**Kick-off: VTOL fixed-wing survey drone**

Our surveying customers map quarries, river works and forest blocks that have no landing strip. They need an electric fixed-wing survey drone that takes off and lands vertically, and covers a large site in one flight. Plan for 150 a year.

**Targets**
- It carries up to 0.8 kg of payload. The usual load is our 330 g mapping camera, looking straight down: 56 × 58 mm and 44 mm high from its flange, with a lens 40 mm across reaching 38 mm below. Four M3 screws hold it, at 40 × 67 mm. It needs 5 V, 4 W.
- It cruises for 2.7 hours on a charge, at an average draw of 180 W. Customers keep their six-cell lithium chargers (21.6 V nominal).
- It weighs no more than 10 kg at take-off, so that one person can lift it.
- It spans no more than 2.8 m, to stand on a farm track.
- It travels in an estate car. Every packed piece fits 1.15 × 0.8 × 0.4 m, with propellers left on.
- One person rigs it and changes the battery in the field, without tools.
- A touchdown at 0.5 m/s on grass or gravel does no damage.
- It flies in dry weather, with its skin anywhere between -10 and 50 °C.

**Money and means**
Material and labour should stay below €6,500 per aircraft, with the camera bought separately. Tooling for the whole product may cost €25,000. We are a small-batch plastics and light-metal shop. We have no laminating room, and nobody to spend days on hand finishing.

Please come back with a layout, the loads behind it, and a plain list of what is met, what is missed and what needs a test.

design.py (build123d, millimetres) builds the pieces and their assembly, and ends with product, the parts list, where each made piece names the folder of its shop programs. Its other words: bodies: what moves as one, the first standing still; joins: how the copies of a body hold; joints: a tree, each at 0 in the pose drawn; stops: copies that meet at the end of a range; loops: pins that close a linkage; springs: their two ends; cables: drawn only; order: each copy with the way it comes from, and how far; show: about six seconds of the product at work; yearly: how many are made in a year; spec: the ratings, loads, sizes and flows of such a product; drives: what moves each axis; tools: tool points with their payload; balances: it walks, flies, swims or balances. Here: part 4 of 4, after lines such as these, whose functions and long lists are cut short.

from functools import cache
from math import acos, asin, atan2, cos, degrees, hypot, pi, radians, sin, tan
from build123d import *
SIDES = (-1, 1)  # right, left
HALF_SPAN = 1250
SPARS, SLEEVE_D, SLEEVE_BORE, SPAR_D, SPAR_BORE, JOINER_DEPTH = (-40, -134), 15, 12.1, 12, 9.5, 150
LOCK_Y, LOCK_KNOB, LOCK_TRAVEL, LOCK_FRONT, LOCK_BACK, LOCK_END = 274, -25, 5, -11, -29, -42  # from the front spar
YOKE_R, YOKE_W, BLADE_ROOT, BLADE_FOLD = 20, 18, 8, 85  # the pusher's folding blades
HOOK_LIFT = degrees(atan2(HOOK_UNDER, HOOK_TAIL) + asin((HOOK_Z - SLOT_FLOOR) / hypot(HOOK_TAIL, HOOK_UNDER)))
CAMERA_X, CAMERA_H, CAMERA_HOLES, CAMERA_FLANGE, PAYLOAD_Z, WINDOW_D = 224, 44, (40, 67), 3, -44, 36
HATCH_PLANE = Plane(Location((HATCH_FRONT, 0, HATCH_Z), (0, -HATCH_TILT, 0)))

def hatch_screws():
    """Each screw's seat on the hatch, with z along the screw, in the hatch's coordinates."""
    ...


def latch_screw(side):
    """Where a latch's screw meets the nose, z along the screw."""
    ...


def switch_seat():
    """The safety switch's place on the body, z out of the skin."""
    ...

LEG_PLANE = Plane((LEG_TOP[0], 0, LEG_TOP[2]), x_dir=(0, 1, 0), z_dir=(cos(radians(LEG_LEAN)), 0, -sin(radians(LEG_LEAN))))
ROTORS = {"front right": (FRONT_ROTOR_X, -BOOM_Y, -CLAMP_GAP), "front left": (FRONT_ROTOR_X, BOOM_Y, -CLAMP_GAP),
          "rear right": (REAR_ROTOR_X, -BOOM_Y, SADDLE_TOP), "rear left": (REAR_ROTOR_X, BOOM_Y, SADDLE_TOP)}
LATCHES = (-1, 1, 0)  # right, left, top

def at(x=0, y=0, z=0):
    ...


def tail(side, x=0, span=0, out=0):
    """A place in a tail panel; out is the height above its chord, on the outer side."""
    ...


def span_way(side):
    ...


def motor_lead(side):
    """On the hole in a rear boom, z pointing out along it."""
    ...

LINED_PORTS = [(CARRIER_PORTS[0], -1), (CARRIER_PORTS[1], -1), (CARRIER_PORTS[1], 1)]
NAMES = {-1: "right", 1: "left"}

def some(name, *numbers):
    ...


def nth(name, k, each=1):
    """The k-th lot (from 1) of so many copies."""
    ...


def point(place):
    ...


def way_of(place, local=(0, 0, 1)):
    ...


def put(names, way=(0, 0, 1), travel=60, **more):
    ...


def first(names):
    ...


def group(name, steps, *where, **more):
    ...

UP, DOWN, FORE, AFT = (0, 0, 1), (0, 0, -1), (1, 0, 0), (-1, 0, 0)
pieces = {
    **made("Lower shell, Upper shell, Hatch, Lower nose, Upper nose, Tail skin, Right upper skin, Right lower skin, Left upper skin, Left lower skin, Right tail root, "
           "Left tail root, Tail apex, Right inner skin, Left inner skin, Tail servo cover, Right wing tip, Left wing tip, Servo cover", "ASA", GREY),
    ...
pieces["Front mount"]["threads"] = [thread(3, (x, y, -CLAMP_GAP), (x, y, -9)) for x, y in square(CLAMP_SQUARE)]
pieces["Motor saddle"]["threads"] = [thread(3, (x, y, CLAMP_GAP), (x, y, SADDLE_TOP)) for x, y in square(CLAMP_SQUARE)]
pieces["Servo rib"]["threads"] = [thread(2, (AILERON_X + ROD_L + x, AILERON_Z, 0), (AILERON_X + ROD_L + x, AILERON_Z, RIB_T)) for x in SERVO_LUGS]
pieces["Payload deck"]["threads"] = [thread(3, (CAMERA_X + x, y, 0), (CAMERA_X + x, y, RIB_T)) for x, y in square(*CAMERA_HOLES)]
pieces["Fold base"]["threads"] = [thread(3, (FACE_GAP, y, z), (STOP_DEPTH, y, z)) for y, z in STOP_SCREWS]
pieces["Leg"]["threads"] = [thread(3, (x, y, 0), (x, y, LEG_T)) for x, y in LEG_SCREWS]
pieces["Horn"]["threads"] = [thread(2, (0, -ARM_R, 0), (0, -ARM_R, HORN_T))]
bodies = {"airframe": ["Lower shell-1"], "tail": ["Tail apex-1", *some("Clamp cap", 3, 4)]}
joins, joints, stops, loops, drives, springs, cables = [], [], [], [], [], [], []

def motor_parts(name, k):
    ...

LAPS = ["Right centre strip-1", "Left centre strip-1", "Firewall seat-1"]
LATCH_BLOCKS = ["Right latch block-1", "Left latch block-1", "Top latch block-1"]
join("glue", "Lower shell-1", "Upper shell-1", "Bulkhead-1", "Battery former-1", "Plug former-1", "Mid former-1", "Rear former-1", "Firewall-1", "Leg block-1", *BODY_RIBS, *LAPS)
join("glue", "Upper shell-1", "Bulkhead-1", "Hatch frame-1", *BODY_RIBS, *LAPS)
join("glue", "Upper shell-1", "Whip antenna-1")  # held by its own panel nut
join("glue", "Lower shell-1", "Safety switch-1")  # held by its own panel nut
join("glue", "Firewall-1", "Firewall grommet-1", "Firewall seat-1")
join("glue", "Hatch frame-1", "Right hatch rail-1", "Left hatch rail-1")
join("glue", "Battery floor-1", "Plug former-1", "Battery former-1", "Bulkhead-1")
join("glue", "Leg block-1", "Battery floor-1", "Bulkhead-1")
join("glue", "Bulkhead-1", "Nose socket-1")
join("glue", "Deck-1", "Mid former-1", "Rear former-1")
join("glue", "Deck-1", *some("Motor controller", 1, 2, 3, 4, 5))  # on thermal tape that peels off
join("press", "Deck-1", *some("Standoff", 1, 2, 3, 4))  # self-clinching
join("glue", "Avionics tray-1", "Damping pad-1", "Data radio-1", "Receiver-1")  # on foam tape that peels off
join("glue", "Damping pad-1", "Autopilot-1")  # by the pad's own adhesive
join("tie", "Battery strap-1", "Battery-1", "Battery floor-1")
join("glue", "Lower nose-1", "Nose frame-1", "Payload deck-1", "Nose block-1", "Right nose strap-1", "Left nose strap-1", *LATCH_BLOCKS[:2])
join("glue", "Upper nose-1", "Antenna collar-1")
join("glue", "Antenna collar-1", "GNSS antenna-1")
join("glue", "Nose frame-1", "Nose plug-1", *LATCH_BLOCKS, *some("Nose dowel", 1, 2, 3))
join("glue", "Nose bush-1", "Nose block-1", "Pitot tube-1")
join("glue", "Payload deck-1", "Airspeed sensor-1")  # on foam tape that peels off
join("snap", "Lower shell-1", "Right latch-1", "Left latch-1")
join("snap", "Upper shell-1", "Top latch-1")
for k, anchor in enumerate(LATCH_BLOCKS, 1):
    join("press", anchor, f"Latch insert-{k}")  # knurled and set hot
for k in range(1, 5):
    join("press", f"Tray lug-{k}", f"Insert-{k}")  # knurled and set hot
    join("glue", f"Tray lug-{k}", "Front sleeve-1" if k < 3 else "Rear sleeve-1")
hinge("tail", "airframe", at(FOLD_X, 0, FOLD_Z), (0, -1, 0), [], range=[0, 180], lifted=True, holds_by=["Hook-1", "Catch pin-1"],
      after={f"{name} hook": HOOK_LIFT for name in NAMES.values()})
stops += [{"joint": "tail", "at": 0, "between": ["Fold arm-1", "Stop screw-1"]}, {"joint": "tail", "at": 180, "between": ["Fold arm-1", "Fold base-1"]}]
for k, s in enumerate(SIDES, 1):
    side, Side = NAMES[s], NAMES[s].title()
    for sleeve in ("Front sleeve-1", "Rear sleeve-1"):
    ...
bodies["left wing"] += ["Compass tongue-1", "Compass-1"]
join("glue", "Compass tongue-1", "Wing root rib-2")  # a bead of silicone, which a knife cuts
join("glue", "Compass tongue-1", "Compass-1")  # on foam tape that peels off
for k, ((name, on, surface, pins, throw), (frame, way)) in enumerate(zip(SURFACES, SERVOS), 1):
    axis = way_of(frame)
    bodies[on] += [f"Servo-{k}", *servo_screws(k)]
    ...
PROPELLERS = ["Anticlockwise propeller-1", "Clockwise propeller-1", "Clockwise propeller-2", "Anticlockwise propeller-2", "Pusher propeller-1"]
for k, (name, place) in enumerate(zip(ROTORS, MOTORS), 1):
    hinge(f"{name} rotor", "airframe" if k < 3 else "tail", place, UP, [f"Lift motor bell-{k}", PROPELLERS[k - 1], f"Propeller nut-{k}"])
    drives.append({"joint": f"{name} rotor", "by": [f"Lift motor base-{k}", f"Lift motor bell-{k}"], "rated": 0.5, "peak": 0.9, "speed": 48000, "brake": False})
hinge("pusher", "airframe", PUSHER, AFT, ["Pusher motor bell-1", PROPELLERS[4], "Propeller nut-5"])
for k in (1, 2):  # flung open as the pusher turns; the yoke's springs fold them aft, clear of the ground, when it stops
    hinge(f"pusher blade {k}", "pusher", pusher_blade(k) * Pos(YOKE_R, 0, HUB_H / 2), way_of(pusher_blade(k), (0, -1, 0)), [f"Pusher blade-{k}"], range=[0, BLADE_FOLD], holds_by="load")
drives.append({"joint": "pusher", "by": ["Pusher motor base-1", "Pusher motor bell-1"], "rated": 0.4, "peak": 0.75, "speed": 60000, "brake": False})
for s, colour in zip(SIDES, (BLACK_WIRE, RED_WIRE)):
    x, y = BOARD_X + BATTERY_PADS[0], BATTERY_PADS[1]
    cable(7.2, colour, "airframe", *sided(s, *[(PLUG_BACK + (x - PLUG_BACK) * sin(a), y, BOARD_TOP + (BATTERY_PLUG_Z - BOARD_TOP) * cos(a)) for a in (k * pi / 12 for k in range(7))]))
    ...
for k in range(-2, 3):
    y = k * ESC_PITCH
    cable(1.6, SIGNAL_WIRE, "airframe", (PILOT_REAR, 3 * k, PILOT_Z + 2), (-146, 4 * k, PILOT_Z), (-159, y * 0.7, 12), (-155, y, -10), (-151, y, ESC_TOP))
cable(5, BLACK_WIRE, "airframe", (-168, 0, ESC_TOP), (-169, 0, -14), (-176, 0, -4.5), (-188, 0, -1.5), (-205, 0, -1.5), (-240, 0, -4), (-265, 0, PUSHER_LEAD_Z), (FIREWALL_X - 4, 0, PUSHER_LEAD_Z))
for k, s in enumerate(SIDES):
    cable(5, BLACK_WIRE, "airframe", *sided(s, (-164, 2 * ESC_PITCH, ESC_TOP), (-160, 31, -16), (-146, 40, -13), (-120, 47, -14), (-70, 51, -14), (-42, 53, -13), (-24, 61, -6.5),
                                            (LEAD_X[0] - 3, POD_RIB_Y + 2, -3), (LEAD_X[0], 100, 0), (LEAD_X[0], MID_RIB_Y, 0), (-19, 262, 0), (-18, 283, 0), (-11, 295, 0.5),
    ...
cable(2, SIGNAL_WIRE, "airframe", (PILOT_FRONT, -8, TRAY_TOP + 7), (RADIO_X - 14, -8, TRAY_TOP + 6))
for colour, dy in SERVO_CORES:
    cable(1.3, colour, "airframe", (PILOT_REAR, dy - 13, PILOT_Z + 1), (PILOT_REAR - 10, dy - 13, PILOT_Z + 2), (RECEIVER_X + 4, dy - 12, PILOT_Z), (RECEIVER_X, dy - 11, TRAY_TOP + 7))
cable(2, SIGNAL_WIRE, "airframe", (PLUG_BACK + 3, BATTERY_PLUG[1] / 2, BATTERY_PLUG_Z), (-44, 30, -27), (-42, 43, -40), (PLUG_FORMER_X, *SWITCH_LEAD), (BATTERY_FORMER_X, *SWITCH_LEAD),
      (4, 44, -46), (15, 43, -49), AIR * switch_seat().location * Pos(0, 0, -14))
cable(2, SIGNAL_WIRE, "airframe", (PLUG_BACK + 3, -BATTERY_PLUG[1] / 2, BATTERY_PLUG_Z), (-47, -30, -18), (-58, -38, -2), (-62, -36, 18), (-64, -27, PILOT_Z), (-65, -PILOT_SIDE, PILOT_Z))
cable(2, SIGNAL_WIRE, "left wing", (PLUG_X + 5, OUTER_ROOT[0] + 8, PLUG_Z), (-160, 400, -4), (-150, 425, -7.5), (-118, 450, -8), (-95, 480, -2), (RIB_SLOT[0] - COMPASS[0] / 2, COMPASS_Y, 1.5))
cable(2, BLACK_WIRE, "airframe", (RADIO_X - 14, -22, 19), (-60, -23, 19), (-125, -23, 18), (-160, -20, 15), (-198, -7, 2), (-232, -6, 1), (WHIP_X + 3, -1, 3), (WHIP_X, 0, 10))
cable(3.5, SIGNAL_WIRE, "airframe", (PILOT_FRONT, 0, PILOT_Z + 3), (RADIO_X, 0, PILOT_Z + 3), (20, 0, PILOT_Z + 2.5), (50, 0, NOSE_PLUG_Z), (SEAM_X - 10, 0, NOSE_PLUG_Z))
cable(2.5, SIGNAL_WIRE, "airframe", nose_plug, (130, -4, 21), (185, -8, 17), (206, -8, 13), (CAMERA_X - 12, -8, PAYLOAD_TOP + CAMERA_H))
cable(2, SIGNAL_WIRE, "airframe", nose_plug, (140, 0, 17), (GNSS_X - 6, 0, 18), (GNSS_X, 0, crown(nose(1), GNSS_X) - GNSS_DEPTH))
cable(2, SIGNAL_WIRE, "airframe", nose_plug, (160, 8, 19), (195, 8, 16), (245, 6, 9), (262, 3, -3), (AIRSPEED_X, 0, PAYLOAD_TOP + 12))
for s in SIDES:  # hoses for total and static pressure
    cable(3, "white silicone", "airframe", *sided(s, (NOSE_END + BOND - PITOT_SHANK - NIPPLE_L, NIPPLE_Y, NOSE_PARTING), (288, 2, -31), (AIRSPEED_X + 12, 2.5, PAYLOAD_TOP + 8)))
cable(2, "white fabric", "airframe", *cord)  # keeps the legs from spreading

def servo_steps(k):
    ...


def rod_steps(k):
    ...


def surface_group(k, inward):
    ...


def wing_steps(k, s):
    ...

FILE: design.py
def tail_steps(k, s):
    up, down, out = list(span_way(s)), list(-span_way(s)), way_of(tail(s), (0, 0, -s))
    root = f"{NAMES[s].title()} tail root-1"
    inner, outer = f"{NAMES[s].title()} inner skin-1", f"Tail skin-{k}"
    return [put(f"Tail spar-{k}", down, 30), surface_group(k + 2, up), put(f"@{NAMES[s]} ruddervator", down, 20),
            *group(root[:-2].lower(), [first(root), *servo_steps(k + 2), put(f"Navigation light-{k}", out, 10)], down, 40),
            put(inner, [-v for v in out], 20), put([f"Tail web-{k}", f"Tail spar web-{k}", f"Tail strip-{k}"], out, 20), put(outer, out, 20), put(f"Tail servo cover-{k}", [-v for v in out], 20),
            *rod_steps(k + 2), put(f"Tail cap-{k}", AFT, 20),
            put(f"Rear boom-{k}", FORE, 80), put(f"Boom pin-{k + 2}", DOWN, 30), put(f"Boom plug-{k}", DOWN, 10), put(f"Fold arm-{k}", FORE, 50), put(f"Catch pin-{k}", (0, s, 0), 20),
            put(f"Arm pin-{k}", (0, s, 0), 30), put(f"Fold plug-{k}", FORE, 20), put(f"Boom grommet-{k}", way_of(motor_lead(s)), 20),
            *group(f"{NAMES[s]} rear drive", [first(f"Motor saddle-{k}"), put(f"Mount pin-{k + 2}", UP, 10), put(motor_parts("Lift motor", k + 2)), put(nth("Rear motor screw", k, 4), DOWN, 25)]),
            put(f"Clamp cap-{k + 2}", DOWN), put(nth("Clamp screw", k + 2, 4), DOWN, 20)]


def each_side(steps):
    return [step for k, s in enumerate(SIDES, 1) for step in steps(k, s)]


def all_of(name, count):
    return nth(name, 1, count)


order = [
    first("Lower shell-1"), put(["Leg block-1", "Battery former-1", "Plug former-1", "Mid former-1"], UP, 130), put("Bulkhead-1", UP, 130), put("Battery floor-1", FORE, 170),
    put("Nose socket-1", FORE, 20), put("Leg-1", -LEG_PLANE.y_dir, 40), put(all_of("Leg screw", 2), LEG_PLANE.z_dir, 25), put("Safety switch-1", switch_seat().z_dir, 20),
    *group("deck", [first("Deck-1"), put(all_of("Standoff", 4), DOWN, 15), put("Power board-1"), put(all_of("Board screw", 4), UP, 15), put(all_of("Motor controller", 5)),
                    *group("fan", [first("Rear former-1"), put("Fan-1", FORE, 20), put(all_of("Fan screw", 4), AFT, 15)], AFT, 20)], UP, 80),
    {"put": ["Battery plug-1"], "path": [[-20, 0, 0], [0, 0, 60]]}, put(all_of("Plug screw", 2), FORE, 15),
    *group("pusher", [first("Firewall-1"), put("Firewall grommet-1", FORE, 10), put("Firewall seat-1", FORE, 15), put(motor_parts("Pusher motor", 1), AFT, 20),
                      put(all_of("Pusher screw", 4), FORE, 15)], UP, 60),
    put(LAPS[:2], UP, 40),
    *group("spar frame", [
        first("Front sleeve-1"), *each_side(lambda k, s: [put(f"Tray lug-{k}", (0, s, 0), 350), put(f"Pod rib-{k}", (0, s, 0), 300), put(f"Centre rib-{k}", (0, s, 0), 200)]),
        put(some("Tray lug", 3, 4)), put("Rear sleeve-1", (0, 1, 0), 600), put(all_of("Insert", 4), UP, 10),
        *each_side(lambda k, s: [
            put(f"Bolt housing-{k}", (0, s, 0), 100),
            *group(f"{NAMES[s]} carrier", [first(f"Boom carrier-{k}"), *(put(name, (0, s * wall, 0), 10) for name, (_, wall) in zip(nth("Port grommet", k, 3), LINED_PORTS))], (0, s, 0), 80),
            put(f"Root rib-{k}", (0, s, 0), 20), put(f"Wing socket-{k}", (0, s, 0), 20),
            {"put": [f"Bolt spring-{k}"], "path": [[10, 0, 0], [0, 0, 20]]},
            {"group": f"{NAMES[s]} bolt", "steps": [first(f"Bolt slider-{k}"), put(f"Wing bolt-{k}", FORE, 20)]},
            {"put": [f"@{NAMES[s]} bolt"], "path": [[-LOCK_TRAVEL, 0, 0], [0, 0, 30]]}])], UP, 60),
    *group("avionics", [first("Avionics tray-1"), put(["Damping pad-1", "Data radio-1", "Receiver-1"]), put("Autopilot-1")]), put(all_of("Tray screw", 4), UP, 15),
    *group("top", [first("Upper shell-1"), put("Hatch frame-1"), put(["Right hatch rail-1", "Left hatch rail-1"]), put("Whip antenna-1")], UP, 90),
    *each_side(lambda k, s: [
        put(f"Front boom-{k}", FORE, 70), put(f"Fold base-{k}", AFT, 40), put([f"Boom pin-{k}", f"Base pin-{k}"], (0, s, 0), 30), put(f"Fold socket-{k}", AFT, 20),
        put(nth("Stop screw", k, 2), AFT, 15), *group(f"{NAMES[s]} front mount", [first(f"Front mount-{k}"), put(f"Mount pin-{k}", DOWN, 10)], DOWN),
        put(f"Clamp cap-{k}"), put(nth("Clamp screw", k, 4), UP, 20),
        put(motor_parts("Lift motor", k)), put(nth("Front motor screw", k, 4), DOWN, 15)]),
    *group("tail", [first("Tail apex-1"), *each_side(tail_steps)], AFT, 40),
    *each_side(lambda k, s: [put(f"Fold pin-{k}", (0, s, 0), 30), put(f"Hook spring-{k}", UP, 20), put(f"Hook-{k}", UP, 20), put(f"Hook pin-{k}", (0, s, 0), 20)]),
    put("Battery-1", FORE, 230), {"put": ["Battery strap-1"], "in_place": "tied"},

    *group("nose", [
        first("Lower nose-1"), put("Nose block-1"),
        *group("nose frame", [first("Nose frame-1"), put(LATCH_BLOCKS, FORE, 20), *(put(f"Latch insert-{k}", latch_screw(side).z_dir, 10) for k, side in enumerate(LATCHES, 1))], UP, 100),
        put(all_of("Nose dowel", 3), AFT, 20), put("Nose plug-1", AFT, 20),
        put("Payload deck-1"), put(["Camera-1", "Airspeed sensor-1"], UP, 80), put(all_of("Camera screw", 4), UP, 15), put(["Right nose strap-1", "Left nose strap-1"]),
        *group("nose cover", [first("Upper nose-1"), put("Antenna collar-1", DOWN, 80)], UP, 90), *(put(f"Nose screw-{k}", (0, -1 if k < 3 else 1, 0), 15) for k in range(1, 5)),
        put("Nose bush-1", FORE, 20), put("Pitot tube-1", FORE, 40), put("GNSS antenna-1"), put("Top latch-1", UP, 20), put("Right latch-1", (0, -1, 0), 20),
        put("Left latch-1", (0, 1, 0), 20), *(put(f"Latch screw-{k}", latch_screw(side).z_dir, 15) for k, side in enumerate(LATCHES, 1))], FORE, 130),
    put("Hatch-1"), *(put(f"Hatch screw-{k}", way_of(HATCH_PLANE.location * seat), 15) for k, seat in enumerate(hatch_screws(), 1)),
    *each_side(wing_steps),
    put(PROPELLERS[:4], UP, 30), put(all_of("Propeller nut", 4), UP, 20), put([PROPELLERS[4], *all_of("Pusher blade", 2)], AFT, 30), put("Propeller nut-5", AFT, 20),
]


def rotors(turns):
    return {f"{name} rotor": 360 * turns * hand for name, hand in zip(ROTORS, (1, -1, -1, 1))}


def controls(roll, pitch):
    return {"right aileron servo": roll, "left aileron servo": roll, "right ruddervator servo": pitch, "left ruddervator servo": -pitch}


def catches(opened):
    return {f"{name} {catch}": travel * opened for name in NAMES.values() for catch, travel in (("hook", HOOK_LIFT), ("bolt", LOCK_TRAVEL))}


product = {
    "name": "VTOL fixed-wing survey drone", "yearly": 150, "balances": True,
    "pieces": pieces, "bodies": bodies, "joins": joins, "joints": joints, "stops": stops, "loops": loops, "springs": springs, "drives": drives,
    "tools": [{"on": "Payload deck-1", "at": point(at(CAMERA_X, 0, PAYLOAD_Z)), "payload_kg": 0.8}],
    "cables": cables, "order": order,
    "show": [{"move": rotors(3), "seconds": 1.2, "steady": True},
             {"move": {**rotors(6), "pusher": 1080, **controls(20, 25)}, "seconds": 1.2, "steady": True},
             {"move": {"pusher": 2160, **controls(-20, -25)}, "seconds": 1, "steady": True},
             {"move": {"pusher": 2520, **controls(0, 0)}, "seconds": 0.5},
             {"move": {**catches(1), "pusher blade 1": BLADE_FOLD, "pusher blade 2": BLADE_FOLD}, "seconds": 0.3},
             {"move": {"right wing": JOINER_DEPTH + 100, "left wing": JOINER_DEPTH + 100}, "seconds": 0.8},
             {"move": {"tail": 180}, "seconds": 1.6}],
    "spec": {"size": [None, 2 * HALF_SPAN, 410], "grams": 8000,
             "volts": 21.6, "watts": 180, "run_hours": 2.1},
}
